We run hand-rehabilitation studies and teach short piano passages to people with reduced feeling in the hand.
We need a vibrotactile learning glove that buzzes the digit due to play the next note.

1. Volume is 20 gloves a year, built in our own laboratory workshop. Aim for less than 450 dollars each, parts and work together.
2. It fits an adult right hand of size 9: 97 mm across the knuckles and 178 mm round the wrist. It must also close on a 190 mm wrist. The fingertips stay bare for the keyboard.
3. Each of the five digits gets its own cue, between 150 and 250 Hz, lasting 0.35 to 0.5 s. Cues normally come singly, but all five together must be possible.
4. It takes commands from a laptop over Bluetooth, or plays a stored song unaided. It logs the hand's movement on a micro SD card that can be changed without tools.
5. It runs for 3 hours with the radio on and one digit buzzing, at about 0.5 W. It recharges within 4 hours from our 5 V USB micro-B leads, whose grips measure up to 10.6 x 8.5 mm.
6. The whole weighs no more than 125 g. No hard housing may exceed 70 x 75 mm, or stand more than 30 mm off the skin at its middle.
7. The wearer can make a full fist without any wire pulling tight. A 20 N tug on the wiring where it leaves the electronics must not reach an electrical joint.
8. The housing survives 100 N from a hand leaning on it, and the body of the power switch survives 50 N downward.
9. It is worn indoors on damp skin. No bare conductor may face the hand. One switch must stop everything.
10. A technician can change the battery with one screwdriver.

## Design

## What the hand does to the electronics

The glove carries almost no external load, so the hard cases come from the hand. A knuckle that bends 90 degrees about an axis 10 mm below a wire draws 10 x π / 2 = 16 mm of it. Each finger's wires have to give that length without rubbing the finger. The other cases are 100 N on the housing, 50 N on the switch body and 20 N on the wiring.

Energy is modest: 3 h at 0.5 W is 1.5 Wh. The mass limit calls for a pouch cell, and the housing limits decide how it is packed.

## Where the controller rides

A box on the forearm would relieve the hand. But the log must record the hand's movement, and every wire would then cross the wrist. I put the box on the back of the hand, held by a 42 mm square of hook and loop.

A cell beside the board would need 57 + 30 = 87 mm, which is over the limit, so the cell lies under the board. From the bottom up, the stack is 2 mm floor, 1 mm tape, 5 mm cell, 3.6 mm of air, 1.6 mm board, 6.8 mm for components and 2 mm roof. That makes 22 mm. Hook, loop and cloth add 4 mm, so the top stands 26 mm off the skin.

## A buzz in each digit

A linear resonant actuator needs an alternating drive for every digit. A cylindrical motor with an open weight needs a housing round it. A closed coin motor, 10 x 3.4 mm, needs one transistor with a diode and lies flat under the stall's roof. With its pad and fabric cover it takes 4.9 mm. Foam shims fill the arch above it in the ring, middle and thumb stalls.

At 12,000 rpm it gives 200 Hz. Its 0.6 g tungsten weight is centred 2.5 mm off the axis: 0.0006 x 1,257² x 0.0025 = 2.4 N, less a little for the coils opposite. The bronze bush is 2.36 mm long on a 0.8 mm shaft, so it sees 2.4 / (0.8 x 2.36) = 1.3 MPa. The rotor's inertia is about 8 g mm². At the peak torque of 0.07 mN m it reaches speed in 8e-9 x 1,257 / 7e-5 = 0.14 s at best. Friction and the fall of torque with speed add to that, so the shortest cue needs a trial.

## Wires that survive a fist

A common supply wire would save four cores but would put joints out on the glove. I use a ten-way ribbon of extra-flexible cable and split it into five pairs, one for each motor.

Straight wires would pull tight in a fist. Each finger's pair therefore has a loop under the leather. Three loops share a pocket under the knuckle panel, and the index pair has a bay under its own cap. Pocket and bays stand 1.5 mm off the back for cores of 1 mm. I lay the loops with an 8 mm bend radius, and 5 mm for the index. By layout each loop alone holds about 18 mm or more against the 16 mm draw. The thumb pair has a free turn at the side of the hand.

The pairs enter through slits just behind the motors. There, hot-melt seals the solder joints and a tight stitch ties the pair to the roof. A fabric cover hides motor, joint and slit from the finger.

Where the ribbon leaves the box, a jaw in the cover presses it 0.7 mm into a rubber pad of 13 x 3 x 3 mm. With rubber of about 3.6 MPa that is 3.6 x 0.7 / 3 x 39 = 33 N. With friction of about 0.5 on both faces, it should hold a pull of about 30 N before the crimps feel anything.

## Leather, stretch fabric and four formed panels

A bought workout glove would be cheaper, but I would have to unpick its panels to build in the pocket. The palm and overlays are leather, for wear. The back, thumb and gussets are stretch fabric, for fit.

All panels could be cut flat and left to stretch. I set four on a heated hand form: back, palm, knuckle panel and index cap. The last two need the form to hold their pocket and bays. On the first two it fixes where slits, seams and thumb opening fall. Forming is the dear step, so the cost aim keeps it to these four. The thumb is laid out as a cone, and the small caps and wrist tab each lie in one curve, so all of these are cut flat by laser and curved. Hems and cuff binding come by the metre.

A slit in the back lets the hand in, and a tab closes it. Its hook and loop overlap by 28 mm on a 178 mm wrist. On 190 mm the slit opens 12 mm further and about 16 mm still holds.

## A box that closes from below

For 20 boxes a year, a mould of perhaps 4,000 dollars would add 200 dollars to each glove in the first year. I print cover and base in ABS, with 2 mm walls.

Four thread-forming screws come up through the base posts and the board into the cover, and clamp the board between them. They sit outside the 42 mm patch, so the patch stays on during service. The front thumb-side screw is set back, because the ribbon's clamp and header fill that corner.

The ribbon's plug, 14.25 x 3.2 mm, passes through a window of 14.8 x 3.8 mm while the cover is loose. The USB opening is 11.4 x 9.2 mm, which leaves at least 0.35 mm round the largest grip.

## Power and one switch

The cell is a 3.7 V, 0.5 Ah pouch. One regulator feeds controller, radio, accelerometer and card, and a second feeds the motors. The toggle works a transistor that cuts both. The charger and its lamps stay live while a USB lead is in, but the brief demands one switch for everything. A second transistor on the same toggle must cut their 5 V feed; it isn't in the circuit yet. The price will be that the glove charges only when switched on. With all five motors the draw is 5 x 75 + 60 = 435 mA, inside the cell's 0.5 A steady rating. The charger gives 0.25 A, and USB carries the running load separately. With all five motors that is 0.69 A, more than a 0.5 A port gives. So while a lead is in, the controller plays only one digit at a time: 0.25 + 0.135 = 0.39 A.

## Sewing first, wiring second

The glove is sewn complete with no wire in it. Each pair is then drawn through its slit with a bodkin, three of them by way of the pocket. With the stall turned back, each motor is soldered, stuck to the roof, sealed and covered.

In the box, the cell is taped down and the board screwed over it. Both plugs go in while everything is open. The ribbon pad is stuck down under the lifted ribbon, and the cover slides home along the ribbon.

To change the cell, the memory card comes out first. The box is peeled off and turned over, and four screws come out from below. The base lifts out with the board, and two more of the same screws free the board. The ribbon can stay plugged in.

## Check against the brief

1. Cost: not costed, so the 450 dollars aren't shown; parts and hours must be added up before release. Printed housings, only four formed panels and bought bindings serve the aim.
2. Fit: the glove is shaped to the size 9 hand, and the tab keeps about 16 mm of hold at 190 mm. Fingertips are bare. The little stall is the tightest, with an estimated 17 mm free under its motor, so finger fit is to be tested.
3. Cues: 200 Hz by the motor's rating, and five running together are within the cell's steady rating. While a USB lead is in, only one digit plays at a time. Start-up in a 0.35 s cue, and of all five at once, is to be tested.
4. Bluetooth, stored songs and logging: the board's circuit provides for all three, though its chips are not drawn; to be tested with its software. The card comes out through the front slot without tools.
5. Power is 0.135 A x 3.7 V = 0.50 W, and 0.5 / 0.135 = 3.7 h with a new cell: met. Three hours take 0.41 Ah; the rest covers ageing and the last charge, which the 3.3 V regulators cannot use. Charging takes 0.5 / 0.25 = 2 h plus the taper: to be tested.
6. Mass: 112 g as an estimate, to be weighed. The housing is 62 x 66.3 mm over the switch lever, against 70 x 75 mm, and 26 mm off the skin at its middle, against 30 mm: met.
7. Fist and 20 N tug: both to be tested, with about 18 mm or more of slack in each finger's loop and 30 N of hold expected.
8. Housing: 100 N spread over the roof is 0.029 MPa, which gives 0.29 x 0.029 x (58 / 2)² = 7 MPa in 2 mm of ABS. The 1 mm spots over the lamps are weaker under a fingertip, so this is to be tested. The switch's nose rests on the base over 7.5 x 0.6 mm, or 11 MPa at 50 N. Play of 0.25 mm in the board's holes leaves 0.35 mm, or 19 MPa, and ABS yields at about 40 MPa: met for the body. I claim nothing for its thin lever.
9. No bare conductor faces the hand: met. One switch cuts motors and logic, but not the charger and lamps while a USB lead is in: missed until the second transistor is added. The seal against sweat is to be tested.
10. Battery: met, with one screwdriver.

I accept some weak spots. The motors are sewn in, so the glove can be wiped but not washed, and a failed motor means unpicking its cover. One I don't accept, and it stays open: the index pair shows as a small hook that can snag, and its inner core bends tightly there. The index cap must reach over it, and the bend needs a flexing trial before release. Drawing the ribbon's plug costs a new rubber pad.

design.py (build123d, millimetres) builds the pieces and their assembly, and ends with product, the parts list, where each made piece names the folder of its shop programs. Its other words: bodies: what moves as one, the first standing still; joins: how the copies of a body hold; joints: a tree, each at 0 in the pose drawn; cables: drawn only; order: each copy with the way it comes from, and how far; show: about six seconds of the product at work; stands: false if it is held, hung or bolted down; in_place: wound, tied or threaded where it sits; yearly: how many are made in a year; spec: the ratings, loads, sizes and flows of such a product; drives: what moves each axis. Part 1 of 2:

FILE: design.py
"""Haptic learning glove: a fingerless workout glove for the right hand, a coin motor in each digit, and a controller box on the back."""

import functools
import math

from build123d import *


# The glove's panels and the box share one origin, the middle of the box's underside. The fingers point to -y, the thumb lies at +x.
LIFT = 74.7  # of that origin over the thumb's hem

# ---- The hand form, which gives the glove its shape as worn
# Rows: y, the edge at the little finger, the edge at the index, the groove between fingers, then (x, back, palm) of little, ring, middle and index.
# Size 9, 178 round the wrist
HAND = [
    (-108, -58, 69, 6, (-47, -41, -68), (-14, -26, -51), (16, -25, -50), (53, -27, -50)),
    (-90, -56, 62, 6, (-45, -33, -60), (-16, -19, -46), (13, -18, -44), (47, -20, -45)),
    (-74, -54, 57, 6, (-43, -26, -53), (-18, -13, -42), (11, -11, -40), (42, -14, -41)),
    (-58, -52, 51, 5, (-42, -20, -47), (-20, -8, -38), (9, -6, -36), (36, -9, -37)),
    (-42, -50, 47, 2, (-38, -15, -41), (-19, -5, -33), (6, -3, -32), (31, -5, -34)),
    (-22, -49, 44, 0, (-35, -6, -39), (-19, -4, -36), (3, -4, -36), (26, -4, -38)),
    (0, -50, 45, 0, (-35, -6, -41), (-19, -4, -43), (1, -4, -46), (24, -4, -53)),
    (22, -47, 41, 0, (-32, -7, -43), (-19, -4, -45), (0, -4, -48), (20, -4, -52)),
    (42, -42, 29, 0, (-26, -5, -41), (-15, -1, -45), (-4, 0, -46), (12, -3, -43)),
    (54, -42, 24, 0, (-28, -2, -38), (-17, 2, -42), (-7, 3, -43), (8, 0, -40)),
    (70, -46, 20, 0, (-32, 1, -35), (-21, 5, -39), (-11, 6, -40), (4, 3, -37)),
    (86, -50, 16, 0, (-36, 4, -32), (-25, 8, -36), (-15, 9, -37), (0, 6, -34)),
]
FULLNESS = 2.4  # of the hand's edges; 2 is an ellipse
PALM_GROOVE = 0.8  # of the groove on the back
HAND_SECTIONS = 25
WRIST_SECTIONS = 8  # the last of them
THUMB_ROOT = Plane(origin=(33, 10, -37), z_dir=(7, 2, -7))  # the thumb's seam
THUMB_ROOT_SPAN = 84
THUMB_MOUTH = Plane(origin=(52, -27, -61), x_dir=(5, 0, 4), z_dir=(4, -7, -5))  # its x points to the nail
THUMB_BORE, THUMB_CUFF = 28, 13
THUMB_JOINT = THUMB_MOUTH.offset(-THUMB_CUFF)  # between the thumb's cone and its cuff
THUMB_STEP, THUMB_BUTT = 5, 1  # degrees between the cone's lines, and between the two edges that its seam joins
FLATLOCK = 3  # the width of the flat stitch that joins the thumb's edges, butt to butt
SIDE_SEAM = Plane(origin=(0, 0, -23), x_dir=(10, 0, 1), z_dir=(-1, -1, 10))  # between back and palm
LAP, LAP_FADE = 4, 6  # the palm's seam allowance under the back, and the way over which it dips there
THUMB_SINK, THUMB_BEVEL = 0.3, 0.6  # of the thumb's root into the palm's leather, and how far inside it the bevel starts
THUMB_LAP = 3  # the palm's allowance stands so high inside the thumb's root, which laps it by 4 to 10

# ---- Thicknesses, and the levels over the skin that they give
CLOTH = 1  # back, palm and thumb stall
LYCRA = 0.5  # gussets and motor covers
LEATHER = 1
STOUT_LEATHER = 1.5
HEM = 1  # the binding, which is folded round each open edge
HEM_WIDTH = 3
LOOP_PILE = 2
HOOK_TAPE = 1
PALM_PAD = 2
PANEL_TOP = CLOTH + LEATHER
CAP_TOP = CLOTH + STOUT_LEATHER
TAB_UNDER = CLOTH + 2 * HOOK_TAPE
TAB_TOP = TAB_UNDER + STOUT_LEATHER

# ---- Patterns, drawn on a plane that slopes with the fingers. A heading is in degrees from -y toward +x.
DROOP = 15
PATTERN = Plane.XY.rotated((DROOP, 0, 0))
FAR = 100  # past the glove
DIGITS = ("little", "ring", "middle", "index", "thumb")
CROTCHES = [((-30.5, -56), 0), ((-5, -64), 6), ((21.5, -57), 16)]  # place and heading of the gaps between the stalls
GAP = 4
GUSSET_LAP, GUSSET_FOLD = 3, 0.5  # the allowances that are turned in under back and palm, along both stalls and at the crotch
GUSSET_CLIP, GUSSET_EAR = 0.1, 1  # they are clipped so far from the crotch's corners, and the crotch's own widens so much to each side
MATT = 3.5  # the leather stops so far short of each gap
MOUTHS = [((-43, -75), -10), ((-16, -92), 0), ((13, -89), 3), ((44, -82), 17)]
CUFF, CUFF_BINDING = Plane(origin=(0, 76, 6), z_dir=(0, 10, -1)), 4  # the cuff's edge, and the width of its binding
VENT_AT, VENT_WIDTH = (3, 27), 3  # the slit that lets the hand in
CORNER = 5  # of the leather panels
KNUCKLE_PANEL = [(-62, -10), (-37, -12), (-31, -22), (4, -22), (7, -32), (13, -39), (17, -48), (16, -58), (19, -76), (11, -77), (0, -75), (1, -58),
                 (-11, -58), (-10, -67), (-9, -79), (-17, -80), (-31, -77), (-31, -95), (-62, -95)]
KNUCKLE_OPENINGS = [[(1, -52), (12, -52), (13, -60), (13, -70), (7, -70), (3, -60)], [(-22, -52), (-15, -53), (-15, -63), (-16, -72), (-22, -72), (-23, -60)]]
POCKET = [(12, -42), (0, -44), (0, -41), (-20, -41), (-36, -40)]  # along this line the panel lies loose on the back, and the slack of three pairs lies between them
POCKET_H, POCKET_R, POCKET_FADE = 1.5, 11, 7
BAYS = [((-45, -29), 9), ((48, -41), 8)]  # middle and radius of the room for the little pair's loop under the knuckle panel, and the index pair's under its cap
BAY_CLOSE = 5  # over this way a bay closes toward the side seam
INDEX_PANEL = [(19, -41), (33, -40), (42, -42), (40, -53), (40, -76), (29, -76), (23, -57), (19, -48)]
INDEX_CAP = [(25, -75), (35, -73), (41, -69), (45, -62), (46, -49), (41, -44), (41, -20), (38, 14), (72, 14), (72, -98), (32, -98)]
MIDDLE_CAP = [(-4, -82), (10, -80), (21, -80), (24, -98), (-3, -98)]
RING_CAP = [(-31, -82), (-17, -83), (-8, -83), (-7, -100), (-31, -100)]
MIDDLE_BOW, RING_BOW = ((11, -84), 3, 8), ((-16.5, -86), 0, 7)  # a cap lies in one curve, which fits at this place and heading, and so far to each side
INDEX_BOW, PALM_BOW = ((30, -56), 29, 9), ((-21, 6), 90, 16, -1)  # the same for the index panel, and for the pad on the palm's side
PALM_PATCH = [(-32, -12), (2, -12), (2, 16), (-30, 16)]  # on the heel of the hand
PERFORATION = 1.2
KNUCKLE_PERFORATIONS = [(-32, -30), (-14, -44), (-11, -37), (-5, -46), (4, -36), (-12.5, -54), (-12.5, -73)]
INDEX_PERFORATIONS = [(27, -50)]
MIDDLE_PERFORATIONS = [(5, -84)]
THREAD, THREAD_PROUD = 0.5, 0.3
TOPSTITCH_MARGIN = 1.3  # round the knuckle openings and along the hems
STITCH_BREAK = 8  # in the ring round each knuckle opening, where its pair comes out from under the panel
# Between its first two rows the knuckle panel's edge is open: there three pairs go into the pocket
KNUCKLE_STITCHES = [[(-58, -14), (-36, -14), (-30, -24), (2, -24), (3, -27)], [(14, -46), (15.3, -49), (15, -55)], [(16, -74), (11, -75), (3, -73.5)], [(-12, -77.5), (-17, -78), (-24, -76.5)],
                    [(-37, -62), (-44, -61), (-50, -59)]]
INDEX_STITCHES = [[(21.5, -47), (28.5, -59), (32, -70)], [(38, -46), (35.5, -53), (35.5, -62), (34, -70)]]
# Between its last two rows the index cap's edge is open: there the index pair goes into its bay and comes out again
CAP_STITCHES = [[(34, -75.5), (37, -74.5), (43, -70), (46.5, -63)], [(55, -74), (50.5, -58), (48.5, -52)], [(43, -33), (42.5, -20), (40.5, 5)]]
MIDDLE_STITCHES, RING_STITCHES = [(3.5, -82.5), (10, -81.5), (19, -81.5)], [(-24, -84), (-17, -84.5), (-9.5, -84.5)]
MOUNT = 42  # the square of hook and loop under the box
WRIST_BOW = ((-7, 59), 9, 20)  # as the caps' bows
TAB_SIZE, TAB_CORNER, TAB_RIM = (50, 22), 10, 1.5  # the tab lies square to the wrist, about the place of its bow
TAB_ROOT, TAB_LOOP, TAB_HOOK = (16.5, 8), (-10, 35), (-7, 28)  # middle along the tab, and length
TAB_TAPE = 16

# ---- Coin motor, 10 x 3.4, and its cover
MOTOR_D, MOTOR_H, MOTOR_SHEET = 10, 3.4, 0.2
MOTOR_TAB_W, MOTOR_TAB_END = 3, 8
MOTOR_SHAFT, MOTOR_PLAY = 0.8, 0.04
MOTOR_PAD = 1
SHIMS = [("ring", 1), ("ring", 2), ("middle", 1), ("thumb", 1)]  # more layers of foam tape fill the arch of these stalls
SHIM = 0.5
FLEX = 0.1
MAGNET_D, MAGNET_BORE, MAGNET_H = 8.8, 4.4, 0.7
ROTOR_D, ROTOR_Z, COMMUTATOR, ROTOR_H = 9, 1.2, 0.2, 1.6
BUSH_D, BUSH_Z = 1.8, 0.8
COIL_D, COIL_BORE, COIL_AT, COIL_TURN = 3.2, 1.2, 2.8, 105
BEAD_W, BEAD_H, BEAD_END = 5.6, 2.2, 9.4  # the hot-melt over the tab, its solder joints and the cup's slot
CORE_Z = 0.9  # of a pair on the tab
ANCHOR_X, ANCHOR_RISE, SLIT_X = 10.3, 2.5, 15.5  # behind the bead the pair is tied fast to the roof, then it rises through its slit
MOTORS = [((-43.5, -61), -4), ((-17, -81), 7), ((11.5, -78), 9), ((42.5, -71.5), 15)]  # place and heading under the stalls' roofs
THUMB_MOTOR_BACK = 9  # from the mouth, on the nail's side
COVER_FRONT, COVER_BACK, COVER_FLAT, COVER_BEND, COVER_FLAP = -5, 10, 9.8, 0.5, 3
COVER_RISE, COVER_SIDE, COVER_FALL = 80, 1.8, 108
TAIL_W, TAIL_RISE, TAIL_RAMP, TAIL_FLAP = 8, 30, 7.6, 4  # the ramp that leads the finger over slit, bead and motor

# ---- Box
BOX_W, BOX_L, BOX_H, BOX_EDGE = 62, 64, 22, 2
WALL, BASE_PLAY, LEAD_IN = 2, 0.3, 0.5
OPENING_Z = 15
CARD_X, SLOT_W, SLOT_H = 3, 14, 3
WINDOW_X, WINDOW_W, WINDOW_H = 21.5, 14.8, 3.8
BOX_SCREWS, BOARD_SCREWS = [(-24.5, -25.5), (-24.5, 25.5), (24.5, 25.5), (24.5, -13)], [(-24.5, 1), (24.5, 3)]
SCREW_D, SCREW_LENGTH, SCREW_HEAD, SCREW_HEAD_H, SCREW_FLOOR = 2.2, 9.5, 4.2, 1.8, 2.4
BOSS_D, PILOT_D, PILOT_SPARE = 5.6, 1.8, 1
POST_D, POST_BORE, COUNTERBORE = 7.4, 2.7, 4.8
TONGUE_X, TONGUE_W, TONGUE = 3.2, 16.4, 1.2  # the board reaches into the front wall, and brings the card to its face
GUIDE_L, GUIDE_ROOM = 4, 0.2  # a rib shuts the way over the card's socket
USB_X, USB_AXIS, USB_W, USB_H = -16, 1.4, 11.4, 9.2  # for the grip of a USB micro-B plug, 10.6 x 8.5 at most
USB_CHANNEL_W, USB_CHANNEL = 9, 0.6  # in the rear wall, for the socket's flared mouth
LAMP_AT, CHARGE_LAMPS_AT, LAMP_WINDOW, LAMP_SKIN = (-7, -24), (-7.2, 26.6), 6, 1  # the top is thinner over the lamps
RIB, RIB_H, FENCE_H, CHEEK_L = 2, 9, 5, 9
FENCE_L, CELL_ROOM = 16, 0.5
# Behind the window a jaw of the cover presses the ribbon into a rubber pad on the board, with about 30 N; it then holds a pull of 30 N
PAD_W, PAD_L, PAD_T, PAD_SQUEEZE, PAD_Y = 13, 3, 3, 0.7, -27.8
PLUG_DRAW = 3.3  # free between pad and plug, where the ribbon rises onto the pad

# ---- Board and what stands on it
BOARD_W, BOARD_L, BOARD_T, BOARD_Z, BOARD_CORNER, BOARD_HOLE = 57, 59, 1.6, 11.6, 1, 2.7
BOARD_TOP = BOARD_Z + BOARD_T
NOTCH_W, NOTCH_DEPTH = 7, 5  # the cell's leads come round the board's edge
GRIP = 0.04  # by which a plug or card spreads its socket's contacts
BLADE_PITCH, BLADE_DRILL = 1.25, 0.5  # Molex PicoBlade, 10 ways, side entry
BLADE_PINS = [(BLADE_PITCH * (k - 4.5), 0) for k in range(10)]
BLADE_W, BLADE_H, BLADE_BACK, BLADE_FLOOR, BLADE_MOUTH, BLADE_PLUG_END = 14.25, 3.5, 1.05, -1.4, -4.45, -5.35
BLADE_NOSE_W, BLADE_NOSE_H, BLADE_GRIP_H, BLADE_AXIS = 12.95, 2.4, 3.2, 1.8
PH_PITCH, PH_W, PH_H, PH_BACK, PH_FLOOR, PH_MOUTH, PH_PLUG_END = 2, 9.9, 5.5, 3.2, 0.5, -4.4, -6.4  # JST PH, 3 ways, side entry, surface mount
PH_NOSE_W, PH_NOSE_H, PH_GRIP_W, PH_KEY = 6.9, 3.8, 7.8, 3.7
CARD_W, CARD_L, CARD_T = 11, 15, 0.8  # micro SD
CARD_SOCKET_AT, CARD_SOCKET_SIZE, CARD_PROUD, CARD_FLOOR = (3.4, -21.8), (13.8, 16, 1.7), 1.7, 0.6

# ---- Pouch cell 503035 with a thermistor on its protection board and three leads, on foam tape
CELL_T = 5  # thickness when new
CELL_W = 30  # width
CELL_L = 37  # length with the protection board
CELL_BOARD = 4  # length of the taped board
CELL_WIRE = 1.4  # lead's diameter
CELL_X, CELL_Y, CELL_TAPE, CELL_LOOP_X = -20, -4, 1, 21.5  # its far end, its middle, and where its leads turn

# ---- Toggle switch on the board, right angle, with a short lever
TOGGLE_W, TOGGLE_H, TOGGLE_BACK, TOGGLE_FRONT = 7.5, 5, 0.5, -7.7
TOGGLE_PITCH, TOGGLE_PIN, TOGGLE_DRILL = 2.54, 0.4, 0.6
TOGGLE_PINS = [(TOGGLE_PITCH * i, TOGGLE_PITCH * j) for i, j in ((-1, 0), (0, 0), (1, 0), (-1, -2), (1, -2))]  # three contacts, two legs
TOGGLE_PIVOT, TOGGLE_BALL, TOGGLE_LEVER, TOGGLE_TIP, TOGGLE_THROW = -6.5, 3, 5, 2, 28

# On the board: a footprint's origin, and its turn from facing -y
HEADER_AT, CELL_SOCKET_AT, SWITCH_AT = ((WINDOW_X, PAD_Y + PAD_L / 2 + PLUG_DRAW - BLADE_PLUG_END), 0), ((12.6, CELL_Y), 90), ((1.5, 22.9), 180)

# ---- Ribbon: extra-flexible flat cable, 10 ways at 1.27, 28 AWG of 41 strands of 0.05. It is split into five pairs, and each finger's pair into single cores where it bends
CORE, CORE_PITCH = 1, 1.27
RIBBON_Z = BOARD_TOP + PAD_T - PAD_SQUEEZE + CORE / 2  # in its clamp
IN_SLIT, LIE = 0.5, 0.6  # of a core's middle, over the skin and over what it lies on
ON_BACK, ON_PANEL, ON_CAP = CLOTH + LIE, PANEL_TOP + LIE, CAP_TOP + LIE
SLIT_L, SLIT_W = 6, 3.2
# Each pair falls from the window through these points (x, y, z)
FALLS = {
    "little": [(15.5, -36, 13), (14.5, -36.5, 6.5), (12, -34.5, 0.5)],
    "ring": [(18.8, -36, 13.5), (18.5, -38, 7), (16, -39, 1)],
    "middle": [(21.4, -36, 13.5), (21, -38.5, 7), (19.5, -41.5, 0.5)],
    "index": [(24, -36, 13.5), (23.5, -36.5, 7), (21.5, -37, 1.5), (23, -41.5, -2)],
    "thumb": [(26.6, -36, 13.5), (26.5, -38, 7.5), (27.5, -37.5, 1)],
}
# A closed fist draws a slit 16 further over its knuckle. Each finger's pair has its slack under the leather: the radius of its bends, and the corners that these round
LOOPS = {
    "little": (8, [(6, -32.5), (0, -31), (-34, -31), (-45, -18), (-58, -30), (-44, -42)]),
    "ring": (8, [(10, -37), (4, -34), (-30, -34), (-20, -54)]),
    "middle": (8, [(12, -41.5), (6, -37.5), (-6, -37.5), (-6, -49.5), (1.5, -54)]),
    "index": (5, [(39, -39), (52.5, -31), (52.5, -46), (46, -46)]),
}
LOOP_STEP = 4.5
INDEX_RUN = [(28.5, -43.5, ON_CAP), (35, -41, ON_PANEL)]  # across the knuckle to its loop (x, y, height over the skin)
# Then the pairs lie on the glove at these points
WAYS = {
    "little": [],
    "ring": [(-19.5, -59, 3), (-19.5, -63, 2.4)],
    "middle": [(5, -57, 1.8), (7.5, -60.5, 2.2)],
    "index": [(42, -48.5, 1.8), (42, -52, 3.2), (41.5, -55, 2.8)],
    "thumb": [(35.5, -32, ON_BACK), (37.4, -23, ON_BACK), (37, -15, ON_BACK), (36, -8, ON_BACK), (35.5, -1, ON_BACK), (34.5, 5, ON_BACK), (33.5, 11, ON_BACK), (33.5, 16.5, ON_BACK)],
}
# The thumb pair stays outside: it turns down the hand's side through these points (y, z and the piece) as far as its slit
THUMB_RUN = [(21, -10.5, "Glove back"), (16, -14.5, "Index cap"), (2.5, -29, "Thumb stall"), (-3.5, -35, "Thumb stall")]
THUMB_TIED = 2  # it is stitched down at the last of them; its turn lies free, and gives the thumb its slack
WHIP_STITCHES = [("index", 2), *(("thumb", k) for k in range(7))]  # at these points after the falls; the index pair is guided behind its knuckle, where it goes under the cap
WHIP_WIDTH, WHIP_THREAD, WHIP_PLAY, WHIP_LEG = 1.4, 0.4, 0.2, 0.7

UP = (Align.CENTER, Align.CENTER, Align.MIN)
ON_EDGE = (Align.CENTER, Align.MIN)


# ---------------------------------------------------------------- the hand


def through(xs, ys, x):
    """The value at x of a curve through the points that never overshoots them, and runs on straight at its ends."""
    rates = [(b - a) / (q - p) for p, q, a, b in zip(xs, xs[1:], ys, ys[1:])]
    slopes = [rates[0], *(2 * p * q / (p + q) if p * q > 0 else 0 for p, q in zip(rates, rates[1:])), rates[-1]]
    if not xs[0] < x < xs[-1]:
        end = 0 if x <= xs[0] else -1
        return ys[end] + slopes[end] * (x - xs[end])
    k = max(i for i, p in enumerate(xs) if p <= x)
    step = xs[k + 1] - xs[k]
    t = (x - xs[k]) / step
    return (1 + 2 * t) * (1 - t) ** 2 * ys[k] + t * (1 - t) ** 2 * step * slopes[k] + t * t * (3 - 2 * t) * ys[k + 1] + t * t * (t - 1) * step * slopes[k + 1]


@functools.cache
def hand_row(y):
    columns = zip(*[(*row[1:4], *row[4], *row[5], *row[6], *row[7]) for row in HAND])
    left, right, groove, *digits = (through([row[0] for row in HAND], column, y) for column in columns)
    return left, right, groove, digits[0::3], digits[1::3], digits[2::3]


def skin(x, y, side=1):
    """The point of the hand's back (side 1) or palm (side -1) at x, y."""
    left, right, groove, xs, backs, palms = hand_row(y)
    back, palm = through(xs, backs, x), through(xs, palms, x)
    out = min(max((xs[0] - x) / (xs[0] - left), (x - xs[-1]) / (right - xs[-1]), 0), 1)
    dip = sum(math.sin(math.pi * (x - a) / (b - a)) ** 2 for a, b in zip(xs, xs[1:]) if a < x < b)
    half = (back - palm) / 2 * (1 - out**FULLNESS) ** (1 / FULLNESS) - groove * dip * (0.4 + 0.6 * dip) * (1 if side > 0 else PALM_GROOVE)
    return Vector(x, y, (back + palm) / 2 + side * half)


def outward(x, y, side=1):
    return (skin(x + 0.5, y, side) - skin(x - 0.5, y, side)).cross(skin(x, y + 0.5, side) - skin(x, y - 0.5, side)).normalized() * side


def over(x, y, height, side=1):
    return skin(x, y, side) + outward(x, y, side) * height


@functools.cache
def draped(across, y):
    """The point of the skin for a point of a loop or bay: past the outer fingers' crowns, across is measured round the hand's edge."""
    left, right, _, xs, _, _ = hand_row(y)
    if xs[0] <= across <= xs[-1]:
        return skin(across, y)
    crown, edge = (xs[0], left) if across < xs[0] else (xs[-1], right)
    side = Wire.make_polygon([skin(crown + (edge - crown) * math.sin(math.radians(turn)), y) for turn in range(91)], close=False)
    return side.position_at(abs(across - crown) / side.length)


def under_pattern(at, height, side=1):
    """The point, so high over the skin, that a point of the pattern falls on."""
    place = Vector(at.X, at.Y)
    for _ in range(12):
        place += (at - PATTERN.to_local_coords(over(place.X, place.Y, height, side))) * 0.8
    return over(place.X, place.Y, height, side)


def ease(t):
    t = min(max(t, 0), 1)
    return t * t * (3 - 2 * t)


def flat(point):
    return 0


def pocket(point):
    """How far the knuckle panel and the index cap stand off the back."""
    here, line = Vector(point.X, point.Y), [Vector(at) for at in POCKET]
    off = min((here - a - (b - a) * min(max((here - a).dot(b - a) / (b - a).length**2, 0), 1)).length for a, b in zip(line, line[1:]))
    off_bay = min((point - draped(*at)).length - radius for at, radius in BAYS)
    bay = ease(1 - off_bay / POCKET_FADE) * ease(SIDE_SEAM.to_local_coords(point).Z / BAY_CLOSE)
    return POCKET_H * max(ease(1 - (off - POCKET_R) / POCKET_FADE), bay)


def dip(point):
    """The palm's allowance dips under the back."""
    return -CLOTH * ease(1 - (abs(SIDE_SEAM.to_local_coords(point).Z - LAP / 2) - LAP / 2) / LAP_FADE)


def hand_ring(y):
    """Points round the hand, from the middle of the palm."""
    left, right, _, xs, _, _ = hand_row(y)
    edge = [(1 + math.tan(math.radians(turn)) ** FULLNESS) ** (-1 / FULLNESS) for turn in range(0, 90, 15)]
    across = [xs[0] + (left - xs[0]) * e for e in edge]
    across += [a + (b - a) * k / 8 for a, b in zip(xs, xs[1:]) for k in range(8)]
    across += [xs[-1] + (right - xs[-1]) * e for e in (0, *edge[::-1])]
    middle = len(across) // 2
    return [skin(x, y, -1) for x in across[middle:0:-1]] + [skin(x, y) for x in across] + [skin(x, y, -1) for x in across[-2:middle:-1]]


def ring_plane(ring):
    quarter = len(ring) // 4
    return Plane(origin=sum(ring, Vector()) / len(ring), z_dir=(ring[2 * quarter] - ring[0]).cross(ring[3 * quarter] - ring[quarter]))


def lofted(rings, level, swell=flat):
    """The solid through flat rings of points, each grown in its plane so that the skin moves out by level and swell."""
    wires = []
    for i, ring in enumerate(rings):
        before, after, axis = rings[max(i - 1, 0)], rings[min(i + 1, len(rings) - 1)], ring_plane(ring).z_dir
        points = []
        for j, point in enumerate(ring):
            normal = (ring[(j + 1) % len(ring)] - ring[j - 1]).cross(after[j] - before[j]).normalized()
            normal -= axis * normal.dot(axis)
            points.append(point + normal * ((level + swell(point)) / normal.dot(normal)))
        wires.append(Wire([Edge.make_spline(points, periodic=True, parameters=list(range(len(ring) + 1)))]))
    return Solid.make_loft(wires)


@functools.cache
def hand(level, swell=flat, sections=HAND_SECTIONS):
    """The hand, grown by level."""
    front, rear = HAND[0][0], HAND[-1][0]
    return lofted([hand_ring(front + (rear - front) * k / (HAND_SECTIONS - 1)) for k in range(HAND_SECTIONS - sections, HAND_SECTIONS)], level, swell)


@functools.cache
def thumb_opening():
    """Points round the palm's opening for the thumb."""
    edge = (hand(CLOTH - THUMB_SINK, dip) & Face.make_rect(THUMB_ROOT_SPAN, THUMB_ROOT_SPAN, THUMB_ROOT)).face().outer_wire()
    oval = Edge.make_spline([edge.position_at(k / 20).project_to_plane(THUMB_ROOT) for k in range(20)], periodic=True)
    return oval.positions([k / 1440 for k in range(1440)])


@functools.cache
def thumb_line(turn):
    """The thumb is a cone, which a flat blank takes without stretch. One of its straight lines, so many degrees from the seam: a frame at the root, with x toward the cuff and y outward, and the length."""
    axis = THUMB_MOUTH.z_dir
    out = -THUMB_MOUTH.x_dir.rotate(Axis((0, 0, 0), axis), turn)
    cuff = THUMB_JOINT.origin + out * (THUMB_BORE / 2)
    root = max(thumb_opening(), key=lambda point: (point - cuff).dot(out) / (cuff - point).dot(axis))
    along = (cuff - root).normalized()
    return Plane(origin=root, x_dir=along, z_dir=along.cross(axis.cross(out).cross(along))), (cuff - root).length


def thumb_point(turn, level, plane):
    """Where a line of the cone, moved out by level, meets a plane."""
    frame, _ = thumb_line(turn)
    start = frame.origin + frame.y_dir * level
    return start + frame.x_dir * ((plane.origin - start).dot(plane.z_dir) / frame.x_dir.dot(plane.z_dir))


@functools.cache
def hand_with_stub(level):
    """The palm's form, grown by level: the foot of the thumb's cone stands out of the hand, with a bevel in the crease between them."""
    lines, normal = [], THUMB_ROOT.z_dir
    for turn in range(0, 360, THUMB_STEP):
        frame, _ = thumb_line(turn)
        foot = frame.origin - (frame.y_dir - normal * frame.y_dir.dot(normal)).normalized() * THUMB_BEVEL - normal * CLOTH
        knee, top = (thumb_point(turn, level - CLOTH, THUMB_ROOT.offset(rise)) for rise in (CLOTH - level, THUMB_LAP + CLOTH))
        if all((foot - a).length + (top - b).length > THUMB_LAP for a, _, b in lines):
            lines.append((foot, knee, top))
    steps = [(foot - a).length + (top - b).length for (a, _, b), (foot, _, top) in zip(lines, [*lines[1:], lines[0]])]
    spacing = [sum(steps[:k]) for k in range(len(steps) + 1)]
    with BuildPart() as form:
        add(hand(level, dip))
        add(Solid.make_loft([Wire([Edge.make_spline(list(ring), periodic=True, parameters=spacing)]) for ring in zip(*lines)], ruled=True))
    return form.part


def thumb_span(turn):
    """Where the cloth begins and ends along a line of the cone; its edges are square, and pass neither palm nor cuff."""
    frame, length = thumb_line(turn)
    start, end = (-CLOTH * frame.y_dir.dot(plane.z_dir) / frame.x_dir.dot(plane.z_dir) for plane in (THUMB_ROOT, THUMB_JOINT))
    return max(start, 0), length + min(end, 0)


@functools.cache
def thumb_band(under, top, span=thumb_span):
    """A strip round the cone, between two levels, from one side of its seam to the other."""
    with BuildPart() as band:
        for turn in (THUMB_BUTT / 2, *range(THUMB_STEP, 360, THUMB_STEP), 360 - THUMB_BUTT / 2):
            start, end = span(turn)
            with BuildSketch(thumb_line(turn)[0]), Locations((start, under)):
                Rectangle(end - start, top - under, align=(Align.MIN, Align.MIN))
        loft()
    return band.part


@functools.cache
def layer(under, top, swell=flat):
    """A skin between two levels over the hand's back, down to the side seam."""
    with BuildPart() as part:
        add(hand(top, swell))
        add(hand(under, swell), mode=Mode.SUBTRACT)
        split(bisect_by=SIDE_SEAM)
    return part.part


@functools.cache
def bow(at, heading, reach, side=1):
    """The cylinder that fits the glove's back (side 1) or palm round a point of the pattern: its frame, with z along the axis and x toward that point, and its radius."""
    left, top, right = (under_pattern(Vector(at) + ahead(heading + 90) * (k * reach), CLOTH, side) for k in (-1, 0, 1))
    axis = (under_pattern(Vector(at) + ahead(heading) * HEM_WIDTH, CLOTH, side) - under_pattern(Vector(at) - ahead(heading) * HEM_WIDTH, CLOTH, side)).normalized()
    arc = Edge.make_three_point_arc(*(point - axis * (point - top).dot(axis) for point in (left, top, right)))
    return Plane(origin=arc.arc_center, x_dir=top - arc.arc_center, z_dir=axis), arc.radius


# ---------------------------------------------------------------- patterns


def ahead(heading):
    return Vector(0, -1).rotate(Axis.Z, heading)


def rounded(points, closed=True):
    """A wire through the corners, each rounded as far as its sides allow."""
    points = [Vector(p) for p in points]
    corners = zip([points[-1], *points], points, [*points[1:], points[0]]) if closed else zip(points, points[1:], points[2:])
    arcs = []
    for a, b, c in corners:
        leg = min(CORNER * math.tan(math.radians((b - a).get_angle(c - b) / 2)), 0.45 * (b - a).length, 0.45 * (c - b).length)
        arcs.append(Edge.make_tangent_arc(b - (b - a).normalized() * leg, b - a, b + (c - b).normalized() * leg))
    ends = [p for arc in arcs for p in (arc @ 0, arc @ 1)]
    ends = [ends[-1], *ends[:-1]] if closed else [points[0], *ends, points[-1]]
    return Wire([*arcs, *(Edge.make_line(a, b) for a, b in zip(ends[0::2], ends[1::2]))])


def shaped(points):
    face = Face(rounded(points))
    return face if face.normal_at().Z > 0 else -face


def gap(k, width=GAP):
    """The slot between stall k and the next."""
    at, heading = CROTCHES[k]
    with BuildSketch() as sketch:
        with Locations(Vector(at) + ahead(heading) * (FAR / 2)):
            SlotCenterToCenter(FAR, width, rotation=90 + heading)
    return sketch.sketch


def finger_strip(k, start, end):
    """The part of finger k's lane, between the middles of its two gaps, from start to end ahead of its mouth."""
    borders = [((-FAR, 0), 0), *CROTCHES, ((FAR, 0), 0)]
    (a, left), (b, right) = borders[k], borders[k + 1]
    at, heading = MOUTHS[k]
    with BuildSketch() as sketch:
        Polygon(Vector(a) + ahead(left) * 1.5 * FAR, Vector(b) + ahead(right) * 1.5 * FAR, Vector(b), Vector(a), align=None)
        with Locations(Vector(at) + ahead(heading) * ((start + end) / 2)):
            Rectangle(FAR, end - start, rotation=heading, mode=Mode.INTERSECT)
    return sketch.sketch


@functools.cache
def glove_pattern(short=0, width=GAP):
    """The outline of back and palm, with the stalls ending short of their mouths, and gaps of that width."""
    with BuildSketch() as sketch:
        Rectangle(1.5 * FAR, 2 * FAR)
        for k in range(len(MOUTHS)):
            add(finger_strip(k, -short, FAR / 2), mode=Mode.SUBTRACT)
        for k in range(len(CROTCHES)):
            add(gap(k, width), mode=Mode.SUBTRACT)
    return sketch.sketch


def vent():
    with BuildSketch() as sketch:
        with Locations(Vector(VENT_AT) + Vector(0, FAR / 2)):
            SlotCenterToCenter(FAR, VENT_WIDTH, rotation=90)
    return sketch.sketch


def slits(digits):
    """A slit is punched along the wire where each of these pairs passes through the glove."""
    with BuildSketch() as sketch:
        for digit in digits:
            point, way = next((point, way) for point, way, _, height in pair_way(digit) if height == IN_SLIT)
            at, along = PATTERN.to_local_coords(point), PATTERN.to_local_coords(way)
            with Locations((at.X, at.Y)):
                SlotOverall(SLIT_L, SLIT_W, rotation=math.degrees(math.atan2(along.Y, along.X)))
    return sketch.sketch


def back_pattern():
    with BuildSketch() as sketch:
        add(glove_pattern())
        add(vent(), mode=Mode.SUBTRACT)
        add(slits(DIGITS[:4]), mode=Mode.SUBTRACT)
    return sketch.sketch


def panel_pattern(outline, perforations=(), less=()):
    """A leather panel: it stops at the gussets and the hems."""
    with BuildSketch() as sketch:
        add(shaped(outline))
        add(glove_pattern(HEM_WIDTH, GAP + 2 * MATT), mode=Mode.INTERSECT)
        for opening in less:
            add(opening, mode=Mode.SUBTRACT)
        for at in perforations:
            with Locations(at):
                Circle(PERFORATION / 2, mode=Mode.SUBTRACT)
    return sketch.sketch


def knuckle_panel_pattern():
    return panel_pattern(KNUCKLE_PANEL, KNUCKLE_PERFORATIONS, [shaped(opening) for opening in KNUCKLE_OPENINGS])


def index_panel_pattern():
    return panel_pattern(INDEX_PANEL, INDEX_PERFORATIONS, [shaped(INDEX_CAP), slits(["index"])])


def index_cap_pattern():
    return panel_pattern(INDEX_CAP)


def middle_cap_pattern():
    return panel_pattern(MIDDLE_CAP, MIDDLE_PERFORATIONS)


def ring_cap_pattern():
    return panel_pattern(RING_CAP)


def patch_pattern(at, size, corner=3, rim=0, turn=0):
    with BuildSketch() as sketch:
        with Locations(at):
            RectangleRounded(*size, corner, rotation=turn)
            if rim:
                RectangleRounded(size[0] - 2 * rim, size[1] - 2 * rim, corner - rim, rotation=turn, mode=Mode.SUBTRACT)
    return sketch.sketch


def tab_pattern(rim=0):
    at, heading, _ = WRIST_BOW
    return patch_pattern(at, TAB_SIZE, TAB_CORNER, rim, heading)


def tape_pattern(middle, length):
    at, heading, _ = WRIST_BOW
    return patch_pattern(Vector(at) + ahead(heading + 90) * middle, (length, TAB_TAPE), turn=heading)


def stall_pattern(k, grown, start, end):
    """A length of stall k, grown sideways into its gaps."""
    with BuildSketch() as sketch:
        add(finger_strip(k, start, end))
        for side in {k - 1, k} & set(range(len(CROTCHES))):
            add(gap(side, GAP - 2 * grown), mode=Mode.SUBTRACT)
    return sketch.sketch


def trimmed(solid, pattern):
    """What a pattern keeps of a skin."""
    with BuildPart() as part:
        with BuildSketch(PATTERN.offset(-FAR)):
            add(pattern)
        extrude(amount=2 * FAR, dir=PATTERN.z_dir)
        add(solid, mode=Mode.INTERSECT)
    return part.part


def lying(fit, level, pattern):
    """Where a pattern falls on a bow."""
    frame, radius = bow(*fit)
    arc = Edge.make_circle(radius + level - CLOTH, frame.offset(-FAR / 2), -80, 80)
    return (Face.extrude(arc, frame.z_dir * FAR) & Solid.extrude(PATTERN.offset(-FAR) * pattern.face(), PATTERN.z_dir * (2 * FAR))).face()


def rolled(fit, under, top, pattern):
    """A piece that is cut flat and lies in one curve on the glove, between two levels."""
    with BuildPart() as part:
        thicken(lying(fit, under, pattern), top - under, normal_override=bow(*fit)[0].x_dir)
    return part.part


# ---------------------------------------------------------------- the glove


def make_glove_back():
    with BuildPart() as back:
        add(trimmed(layer(0, CLOTH), back_pattern()))
        split(bisect_by=CUFF, keep=Keep.BOTTOM)
    return back.part


def make_palm():
    with BuildPart() as shell:
        add(hand_with_stub(CLOTH))
        with BuildSketch(THUMB_ROOT.offset(THUMB_LAP)):
            Rectangle(THUMB_ROOT_SPAN, THUMB_ROOT_SPAN)
        extrude(amount=THUMB_BORE, mode=Mode.SUBTRACT)  # the thumb's opening
        add(hand_with_stub(0), mode=Mode.SUBTRACT)
        split(bisect_by=SIDE_SEAM.offset(LAP), keep=Keep.BOTTOM)
    with BuildPart() as palm:
        add(trimmed(shell.part, glove_pattern()))
        split(bisect_by=CUFF, keep=Keep.BOTTOM)
    return palm.part


def make_palm_pad():
    return rolled(PALM_BOW, CLOTH, CLOTH + PALM_PAD, shaped(PALM_PATCH))


def make_knuckle_panel():
    return trimmed(layer(CLOTH, PANEL_TOP, swell=pocket), knuckle_panel_pattern())


def make_index_panel():
    return rolled(INDEX_BOW, CLOTH, PANEL_TOP, index_panel_pattern())


def make_index_cap():
    return trimmed(layer(CLOTH, CAP_TOP, swell=pocket), index_cap_pattern())


def make_middle_cap():
    return rolled(MIDDLE_BOW, CLOTH, PANEL_TOP, middle_cap_pattern())


def make_ring_cap():
    return rolled(RING_BOW, CLOTH, PANEL_TOP, ring_cap_pattern())


def gusset_leg(k, side):
    """From the centre of gap k's end to the mouth, on its left (side -1) or right."""
    (at, heading), (mouth, way) = CROTCHES[k], MOUTHS[k + (side > 0)]
    return (Vector(mouth) - Vector(at) - ahead(heading + 90) * (side * GAP / 2)).dot(ahead(way)) / ahead(heading).dot(ahead(way))


def gusset_frame(k):
    """On the pattern's plane, at the centre of gap k's end: x across the gap, and y toward the wrist."""
    at, heading = CROTCHES[k]
    return Plane(origin=PATTERN.from_local_coords(Vector(at)), x_dir=PATTERN.from_local_coords(ahead(heading + 90)), z_dir=PATTERN.z_dir)


@functools.cache
def gusset_folds(k, up):
    """Where the allowances of gusset k start to turn in under the back (up 1) or palm, left, right and at the crotch: the start, the ways along the fold, away from the gap and up the wall, the length and the angle."""
    frame, bend = gusset_frame(k), GUSSET_FOLD + LYCRA
    flat_half, middle, right = GAP / 2 - bend - GUSSET_CLIP, GAP / 2 + GUSSET_FOLD + GUSSET_LAP / 2, frame.x_dir
    legs = {side: gusset_leg(k, side) - HEM_WIDTH - LYCRA for side in (-1, 1)}

    def cloth(x, y):
        return under_pattern(PATTERN.to_local_coords(frame.from_local_coords((x, y, 0))), 0, up)

    along = sum((cloth(side * middle, -leg) - cloth(side * middle, 0) for side, leg in legs.items()), Vector())
    along = (along - right * along.dot(right)).normalized()
    rise, folds = right.cross(along) * -up, []
    for side, leg in legs.items():
        across = cloth(side * (middle + GUSSET_LAP / 2), -leg / 2) - cloth(side * (middle - GUSSET_LAP / 2), -leg / 2)
        slope = math.atan2(across.dot(rise), across.dot(right) * side)
        height = sum(cloth(side * middle, -leg * share).dot(rise) for share in (0.1, 0.5, 0.9)) / 3 - (bend + GUSSET_LAP / 2 * math.sin(slope)) / math.cos(slope)
        foot = frame.from_local_coords((side * (GAP - LYCRA) / 2, flat_half, 0))
        start = foot + frame.z_dir * ((height - foot.dot(rise)) / frame.z_dir.dot(rise))
        folds.append((start, along, right * side, rise, (leg + flat_half) / -along.dot(frame.y_dir), round(90 - math.degrees(slope))))
    left, other = (start + along * (((GAP - LYCRA) / 2 - flat_half) / along.dot(frame.y_dir)) for start, *_ in folds)
    along = (other - left).normalized()
    rise, half = along.cross(frame.y_dir) * up, flat_half / along.dot(right)
    height = (cloth(0, middle) - (left + other) / 2).dot(rise)
    slope = math.atan2(height, GUSSET_LAP / 2) - math.asin(bend / math.hypot(height, GUSSET_LAP / 2))
    return [*folds, ((left + other) / 2 - along * half, along, frame.y_dir, rise, 2 * half, round(90 - math.degrees(slope)))]


def gusset_edge(k, up):
    """The plane of the upper or lower edge of a gusset's wall."""
    (left, along, _, rise, _, _), (right, *_), _ = gusset_folds(k, up)
    normal = along.cross(right - left)
    return Plane(origin=left, z_dir=normal * math.copysign(1, normal.dot(rise)))


def gusset_lap(along, rise, length, angle, ear):
    """The corners of an allowance beyond its fold. The one at the crotch has ears, and stands upright in the blank between its neighbours."""
    lean = along.dot(PATTERN.z_dir) / rise.dot(PATTERN.z_dir) if ear else 0
    bend, wide = math.radians(angle) * (GUSSET_FOLD + LYCRA / 2), ear * math.hypot(1, lean)
    return [(x + lean * (bend + y), y) for x, y in ((-wide, 0), (-wide, GUSSET_LAP), (length + wide, GUSSET_LAP), (length + wide, 0))]


def gusset(k):
    """A strip folded round the end of a gap: the facing sides of two stalls. Its allowances are turned in under back and palm, and the one at the crotch takes a bar tack."""
    with BuildPart() as strip:
        with BuildSketch(PATTERN):
            at, heading = CROTCHES[k]
            with Locations(Vector(at) + ahead(heading) * (FAR / 2)):
                RectangleRounded(GAP, FAR + GAP, GUSSET_FOLD + LYCRA, rotation=heading)
                RectangleRounded(GAP - 2 * LYCRA, FAR + GAP - 2 * LYCRA, GUSSET_FOLD, rotation=heading, mode=Mode.SUBTRACT)
            add(glove_pattern(0, LYCRA), mode=Mode.INTERSECT)
        extrude(amount=FAR, both=True)
        for up in (1, -1):
            split(bisect_by=gusset_edge(k, up), keep=Keep.BOTTOM)
        for up in (1, -1):
            for (start, along, out, rise, length, angle), ear in zip(gusset_folds(k, up), (0, 0, GUSSET_EAR)):
                section = Plane(origin=start, x_dir=out, z_dir=out.cross(rise))
                with BuildSketch(section):
                    with BuildLine() as turn:
                        fold = JernArc((0, 0), (0, 1), GUSSET_FOLD + LYCRA / 2, -angle)
                    trace(turn.line, LYCRA)
                extrude(amount=length, dir=along)
                with BuildSketch(Plane(origin=section.from_local_coords(fold @ 1), x_dir=along, z_dir=along.cross(out * (fold % 1).X + rise * (fold % 1).Y))):
                    Polygon(gusset_lap(along, rise, length, angle, ear)[::-1], align=None)
                extrude(amount=LYCRA / 2, both=True)
    return strip.part


def make_ring_gusset():
    return gusset(0)


def make_middle_gusset():
    return gusset(1)


def make_index_gusset():
    return gusset(2)


def hem(k):
    """Binding that is folded round the edge of a stall's mouth, and stitched through."""
    with BuildPart() as wall:
        add(trimmed(hand(CLOTH), stall_pattern(k, LYCRA, -2 * HEM_WIDTH, 0)))
        add(trimmed(hand(0, dip), stall_pattern(k, 0, -3 * HEM_WIDTH, HEM_WIDTH)), mode=Mode.SUBTRACT)
    with BuildPart() as band:
        add(trimmed(hand(CLOTH + HEM), stall_pattern(k, LYCRA + HEM, -HEM_WIDTH, HEM)))
        add(trimmed(hand(-HEM, dip), stall_pattern(k, -HEM, -2 * HEM_WIDTH, HEM_WIDTH)), mode=Mode.SUBTRACT)
        add(wall.part, mode=Mode.SUBTRACT)
    return band.part


def make_little_hem():
    return hem(0)


def make_ring_hem():
    return hem(1)


def make_middle_hem():
    return hem(2)


def make_index_hem():
    return hem(3)


def make_thumb_stall():
    with BuildPart() as stall:
        add(thumb_band(0, CLOTH))
        with BuildSketch(motor_seat("thumb")):
            with Locations((SLIT_X, 0)):
                SlotOverall(SLIT_L, SLIT_W)
        extrude(amount=-SLIT_X, mode=Mode.SUBTRACT)
    return stall.part


def make_thumb_cuff():
    """A band that holds the motor close to the thumb."""
    with BuildPart() as cuff:
        with BuildSketch(Plane.XZ.rotated((0, 0, 180 + THUMB_BUTT / 2))), Locations((THUMB_BORE / 2, 0)):
            Rectangle(CLOTH, THUMB_CUFF, align=(Align.MIN, Align.MAX))
        revolve(axis=Axis.Z, revolution_arc=360 - THUMB_BUTT)
    return cuff.part


def make_thumb_stitching():
    """The flat seams along the thumb and round its cuff, and the row through its root; each is drawn as one band"""
    seam, length = thumb_line(0)
    with BuildPart() as thread:
        with BuildSketch(THUMB_JOINT):
            Circle(THUMB_BORE / 2 + CLOTH + THREAD_PROUD)
            Circle(THUMB_BORE / 2 + CLOTH, mode=Mode.SUBTRACT)
        extrude(amount=FLATLOCK / 2)
        with BuildSketch(THUMB_JOINT.offset(FLATLOCK / 2)), Locations((-THUMB_BORE / 2 - CLOTH, 0)):
            Rectangle(THREAD_PROUD, FLATLOCK, align=(Align.MAX, Align.CENTER))
        extrude(amount=THUMB_CUFF - HEM_WIDTH - FLATLOCK / 2)
        with BuildSketch(seam), Locations((FLATLOCK, CLOTH)):
            Rectangle(length - 2 * FLATLOCK, THREAD_PROUD, align=(Align.MIN, Align.MIN))
        extrude(amount=FLATLOCK / 2, both=True)
    root = thumb_band(CLOTH, CLOTH + THREAD_PROUD, lambda turn: (TOPSTITCH_MARGIN, TOPSTITCH_MARGIN + THREAD))
    cuff = thumb_band(CLOTH, CLOTH + THREAD_PROUD, lambda turn: (thumb_span(turn)[1] - FLATLOCK / 2, thumb_span(turn)[1] - THREAD_PROUD))
    return Compound([thread.part, root, cuff])


def make_thumb_hem():
    with BuildPart() as band:
        with BuildSketch(Plane.XZ) as section:
            with Locations(((THUMB_BORE + CLOTH) / 2, -HEM_WIDTH)):
                Rectangle(CLOTH + 2 * HEM, HEM_WIDTH + HEM, align=ON_EDGE)
                fillet(section.vertices().group_by(Axis.Y)[-1], HEM)
                Rectangle(CLOTH, HEM_WIDTH, align=ON_EDGE, mode=Mode.SUBTRACT)
        revolve(axis=Axis.Z)
    return band.part


def make_cuff_binding():
    """Elastic binding, folded round the cuff's edge."""
    def ring(under, top, start, end):
        with BuildPart() as part:
            add(hand(top, flat, WRIST_SECTIONS))
            add(hand(under, dip, WRIST_SECTIONS), mode=Mode.SUBTRACT)
            split(bisect_by=CUFF.offset(start))
            split(bisect_by=CUFF.offset(end), keep=Keep.BOTTOM)
        return part.part

    with BuildPart() as binding:
        add(ring(-HEM, CLOTH + HEM, -CUFF_BINDING, HEM))
        add(ring(0, CLOTH, -2 * CUFF_BINDING, 0), mode=Mode.SUBTRACT)
        with BuildSketch(PATTERN.offset(-THUMB_BORE)):
            add(vent())
        extrude(amount=FAR, mode=Mode.SUBTRACT)
    return binding.part


def make_tab_root():
    return rolled(WRIST_BOW, CLOTH, TAB_UNDER, tape_pattern(*TAB_ROOT))


def make_tab_loop():
    return rolled(WRIST_BOW, CLOTH, CLOTH + HOOK_TAPE, tape_pattern(*TAB_LOOP))


def make_tab_hook():
    return rolled(WRIST_BOW, CLOTH + HOOK_TAPE, TAB_UNDER, tape_pattern(*TAB_HOOK))


def make_wrist_tab():
    return rolled(WRIST_BOW, TAB_UNDER, TAB_TOP, tab_pattern())


def make_tab_rim():
    return rolled(WRIST_BOW, TAB_TOP, TAB_TOP + LEATHER, tab_pattern(TAB_RIM))


def mount_tape(thickness):
    with BuildPart() as tape:
        with BuildSketch():
            add(patch_pattern((0, 0), (MOUNT, MOUNT)))
        extrude(amount=thickness)
    return tape.part


def make_loop_patch():
    return mount_tape(LOOP_PILE)


def make_hook_patch():
    return mount_tape(HOOK_TAPE)

def make_topstitching():
    """The rows of stitches that lie on the leather; each is drawn as one line"""
    def row(points):
        face = Face(rounded(points, closed=False).offset_2d(THREAD / 2))
        return face if face.normal_at().Z > 0 else -face

    with BuildSketch() as rings:
        for opening, digit in zip(KNUCKLE_OPENINGS, ("middle", "ring")):
            inner, outer = (rounded(opening).offset_2d(TOPSTITCH_MARGIN + more) for more in (0, THREAD))
            add(Face(outer, [inner]))
            pair = Wire.make_polygon([tuple(PATTERN.to_local_coords(point))[:2] for point, *_ in pair_way(digit)], close=False)
            with Locations(inner.closest_points(pair)[0]):
                Circle(STITCH_BREAK / 2, mode=Mode.SUBTRACT)
    with BuildPart() as thread:
        add(trimmed(layer(PANEL_TOP, PANEL_TOP + THREAD_PROUD, swell=pocket), [*map(row, KNUCKLE_STITCHES), *rings.faces()]))
        add(trimmed(layer(CAP_TOP, CAP_TOP + THREAD_PROUD, swell=pocket), [*map(row, CAP_STITCHES)]))
        for fit, points in ((MIDDLE_BOW, MIDDLE_STITCHES), (RING_BOW, RING_STITCHES), *((INDEX_BOW, points) for points in INDEX_STITCHES)):
            add(rolled(fit, PANEL_TOP, PANEL_TOP + THREAD_PROUD, row(points)))
    return thread.part


def make_hem_stitching():
    """The row that goes through each finger's hem; its run on the palm side is left out"""
    with BuildSketch() as rows:
        for k in range(len(MOUTHS)):
            add(stall_pattern(k, -HEM, TOPSTITCH_MARGIN - HEM_WIDTH - THREAD, TOPSTITCH_MARGIN - HEM_WIDTH))
    return trimmed(layer(CLOTH + HEM, CLOTH + HEM + THREAD_PROUD), rows.sketch)


def stitch(play, legs):
    """A few turns of thread over a pair of cores, which runs along y through the origin; the cloth lies so far toward -z."""
    width, height = CORE_PITCH + CORE + play, CORE + play
    with BuildPart() as turns:
        with BuildSketch(Plane.XZ):
            with Locations((0, -legs)):
                RectangleRounded(width + 2 * WHIP_THREAD, height + 2 * (legs + WHIP_THREAD), 0.9)
                RectangleRounded(width, height + 2 * legs, 0.5, mode=Mode.SUBTRACT)
        extrude(amount=WHIP_WIDTH / 2, both=True)
        split(bisect_by=Plane.XY.offset(-legs))
    return turns.part


def make_whip_stitch():
    """The pair can slide in it."""
    return stitch(WHIP_PLAY, WHIP_LEG)


def make_anchor_stitch():
    """It is drawn tight, so that a pull on the pair ends in the glove."""
    return stitch(0, ANCHOR_RISE)


# ---------------------------------------------------------------- the coin motor: its base on z = 0, its tab toward +x


def make_motor_pad():
    with BuildPart() as pad:
        with BuildSketch():
            Circle(MOTOR_D / 2 - 1)
        extrude(amount=-MOTOR_PAD)
    return pad.part


def make_motor_shim():
    with BuildPart() as shim:
        with BuildSketch():
            Circle(MOTOR_D / 2 - 1)
        extrude(amount=SHIM)
    return shim.part


def make_motor_base():
    with BuildPart() as base:
        with BuildSketch():
            Circle(MOTOR_D / 2 - MOTOR_SHEET)
            Rectangle(MOTOR_TAB_END, MOTOR_TAB_W, align=(Align.MIN, Align.CENTER))
        extrude(amount=MOTOR_SHEET)
        Cylinder(BUSH_D / 2, BUSH_Z - MOTOR_PLAY, align=UP)  # collar and thrust washer
        Cylinder(MOTOR_SHAFT / 2, MOTOR_H - MOTOR_SHEET, align=UP)  # the fixed shaft
    return base.part


def make_motor_brushes():
    """The flexible circuit from the tab's two solder pads to the two brushes under the commutator."""
    with BuildPart() as circuit:
        with BuildSketch(Plane.XY.offset(MOTOR_SHEET)):
            Circle(MAGNET_D / 2)
            Rectangle(MOTOR_TAB_END, MOTOR_TAB_W, align=(Align.MIN, Align.CENTER))
            Circle(BUSH_D / 2 + 0.1, mode=Mode.SUBTRACT)
        extrude(amount=FLEX)
        with BuildSketch(Plane.XZ):
            Polygon((-1.4, MOTOR_SHEET + FLEX), (-0.9, MOTOR_SHEET + FLEX), (1, ROTOR_Z), (0.7, ROTOR_Z), align=None)
        brush = extrude(amount=0.15, both=True, mode=Mode.PRIVATE)
        with Locations((0, -1.4), (0, 1.4)):
            add(brush)
    return circuit.part


def make_motor_magnet():
    with BuildPart() as magnet:
        with BuildSketch(Plane.XY.offset(MOTOR_SHEET + FLEX)):
            Circle(MAGNET_D / 2)
            Circle(MAGNET_BORE / 2, mode=Mode.SUBTRACT)
        extrude(amount=MAGNET_H)
    return magnet.part


def make_motor_cup():
    with BuildPart() as cup:
        Cylinder(MOTOR_D / 2, MOTOR_H, align=UP)
        fillet(cup.edges().sort_by(Axis.Z)[-1], 2 * MOTOR_SHEET)
        Cylinder(MOTOR_D / 2 - MOTOR_SHEET, MOTOR_H - MOTOR_SHEET, align=UP, mode=Mode.SUBTRACT)
        with Locations((MOTOR_D / 2, 0)):
            Box(2, MOTOR_TAB_W + 0.1, 2 * (MOTOR_SHEET + 2 * FLEX), mode=Mode.SUBTRACT)  # the tab's way out
    return cup.part


def make_motor_bush():
    with BuildPart() as bush:
        with BuildSketch(Plane.XY.offset(BUSH_Z)):
            Circle(BUSH_D / 2)
            Circle((MOTOR_SHAFT + MOTOR_PLAY) / 2, mode=Mode.SUBTRACT)
        extrude(amount=MOTOR_H - MOTOR_SHEET - MOTOR_PLAY - BUSH_Z)
    return bush.part


def make_motor_coil():
    with BuildPart() as coil:
        with BuildSketch(Plane.XY.offset(ROTOR_Z + COMMUTATOR)):
            Circle(COIL_D / 2)
            Circle(COIL_BORE / 2, mode=Mode.SUBTRACT)
        extrude(amount=ROTOR_H)
    return coil.part


COILS = [Rot(0, 0, turn) * Pos(-COIL_AT, 0) for turn in (-COIL_TURN, COIL_TURN)]


def make_motor_weight():
    with BuildPart() as weight:
        with BuildSketch(Plane.XY.offset(ROTOR_Z + COMMUTATOR)):
            Circle(ROTOR_D / 2)
            with Locations((-BUSH_D / 2 - 0.2, 0)):
                Rectangle(ROTOR_D, ROTOR_D, align=(Align.MAX, Align.CENTER), mode=Mode.INTERSECT)
        extrude(amount=ROTOR_H)
    return weight.part


def make_motor_rotor():
    """The commutator board, with the resin that holds bush, coils and weight."""
    with BuildPart() as rotor:
        with BuildSketch(Plane.XY.offset(ROTOR_Z)):
            Circle(ROTOR_D / 2)
        extrude(amount=COMMUTATOR)
        with BuildSketch(Plane.XY.offset(ROTOR_Z + COMMUTATOR)):
            Circle(BUSH_D / 2 + 0.2)
        extrude(amount=ROTOR_H)
        Hole(BUSH_D / 2)
    return rotor.part


def make_splice_bead():
    """Hot-melt, run against the cup: it seals the slot, the tab and both solder joints against sweat, and holds the cores by their insulation."""
    with BuildPart() as bead:
        with BuildSketch(Plane.YZ):
            with Locations((0, BEAD_H / 2 - MOTOR_SHEET)):
                RectangleRounded(BEAD_W, BEAD_H, 0.5)
        extrude(amount=BEAD_END)
        Cylinder(MOTOR_D / 2, 2 * MOTOR_H, mode=Mode.SUBTRACT)
        Box(MOTOR_TAB_END, MOTOR_TAB_W, MOTOR_SHEET + FLEX, align=(Align.MIN, Align.CENTER, Align.MIN), mode=Mode.SUBTRACT)
        with BuildSketch(Plane.YZ.offset(BEAD_END)):
            with Locations((-CORE_PITCH / 2, CORE_Z), (CORE_PITCH / 2, CORE_Z)):
                Circle(CORE / 2)
        extrude(amount=MOTOR_D / 2 + 1 - BEAD_END, mode=Mode.SUBTRACT)
    return bead.part


def cover_line(level, rise, side, fall, flap):
    """The middle of the cover's cloth: flat under the motor, up to the roof, and out into a flap."""
    with BuildLine() as middle:
        under = Line((0, MOTOR_H + LYCRA / 2), (level, MOTOR_H + LYCRA / 2))
        first = JernArc(under @ 1, under % 1, COVER_BEND + LYCRA / 2, -rise)
        wall = PolarLine(first @ 1, side, direction=first % 1)
        second = JernArc(wall @ 1, wall % 1, COVER_BEND + LYCRA / 2, fall)
        PolarLine(second @ 1, flap, direction=second % 1)
    return middle.line


COVER_WING = (COVER_FLAT / 2, COVER_RISE, COVER_SIDE, COVER_FALL, COVER_FLAP)
COVER_TAIL = (COVER_BACK + 1, TAIL_RISE, TAIL_RAMP, TAIL_RISE, TAIL_FLAP)


def make_motor_cover():
    """A pocket under motor, bead and slit. A flap at each side is sewn to the roof; a ramp closes it toward the wrist, and is tacked at its two corners, clear of the pair."""
    wing, tail = cover_line(*COVER_WING), cover_line(*COVER_TAIL)
    with BuildPart() as cover:
        with BuildSketch(Plane.YZ.offset(COVER_FRONT)):
            trace(wing, LYCRA)
            mirror(about=Plane.YZ)
        extrude(amount=COVER_BACK - COVER_FRONT)
        with BuildSketch(Plane.XZ):
            trace(tail, LYCRA)
        extrude(amount=TAIL_W / 2, both=True)
    return cover.part


def flap_middle(line):
    """On the face that is sewn to the roof."""
    flap = cover_line(*line).edges().sort_by(Axis.X)[-1]
    return flap @ 0.5 + (flap % 0.5).cross(Axis.Z.direction) * (LYCRA / 2)


@functools.cache
def flank(y, z, cloth):
    """A point of the glove's outside, on the thumb's side, and the way outward there."""
    form = thumb_band(0, CLOTH) if cloth == "Thumb stall" else hand(CAP_TOP if cloth == "Index cap" else CLOTH)
    return max(form.find_intersection_points(Axis((0, y, z), (1, 0, 0))), key=lambda hit: hit[0].X)


@functools.cache
def motor_seat(digit):
    """Where a motor lies when the three flaps of its cover lie on the stall's roof: z points toward the finger, x toward the wrist."""
    if digit == "thumb":
        def roof(along, across):
            turn = 180 - math.degrees(math.asin(2 * across / THUMB_BORE))
            behind = THUMB_MOTOR_BACK + along - THUMB_CUFF
            return thumb_point(turn, 0, THUMB_JOINT.offset(-max(behind, 0))) - THUMB_MOUTH.z_dir * min(behind, 0)
    else:
        at, heading = MOTORS[DIGITS.index(digit)]
        crown, normal = skin(*at), outward(*at)
        rear = (skin(*tuple(Vector(at) - ahead(heading))[:2]) - crown).normalized()

        def roof(along, across):
            point = crown + rear * along + rear.cross(normal) * across
            for _ in range(20):
                point += normal * ((skin(point.X, point.Y) - point).Z * outward(point.X, point.Y).Z / 2)
            return point

    wing, tail = flap_middle(COVER_WING), flap_middle(COVER_TAIL)
    left, right = roof(0, -wing.X), roof(0, wing.X)
    across = (right - left).normalized()
    back = (roof(tail.X, -TAIL_W / 2) + roof(tail.X, TAIL_W / 2) - left - right) / 2
    back -= across * back.dot(across)
    back = back.rotate(Axis((0, 0, 0), across), math.degrees(math.atan2(wing.Y - tail.Y, tail.X)) * -1)
    return Plane(origin=(left + right) / 2, x_dir=back, z_dir=back.cross(across)).offset(-wing.Y)
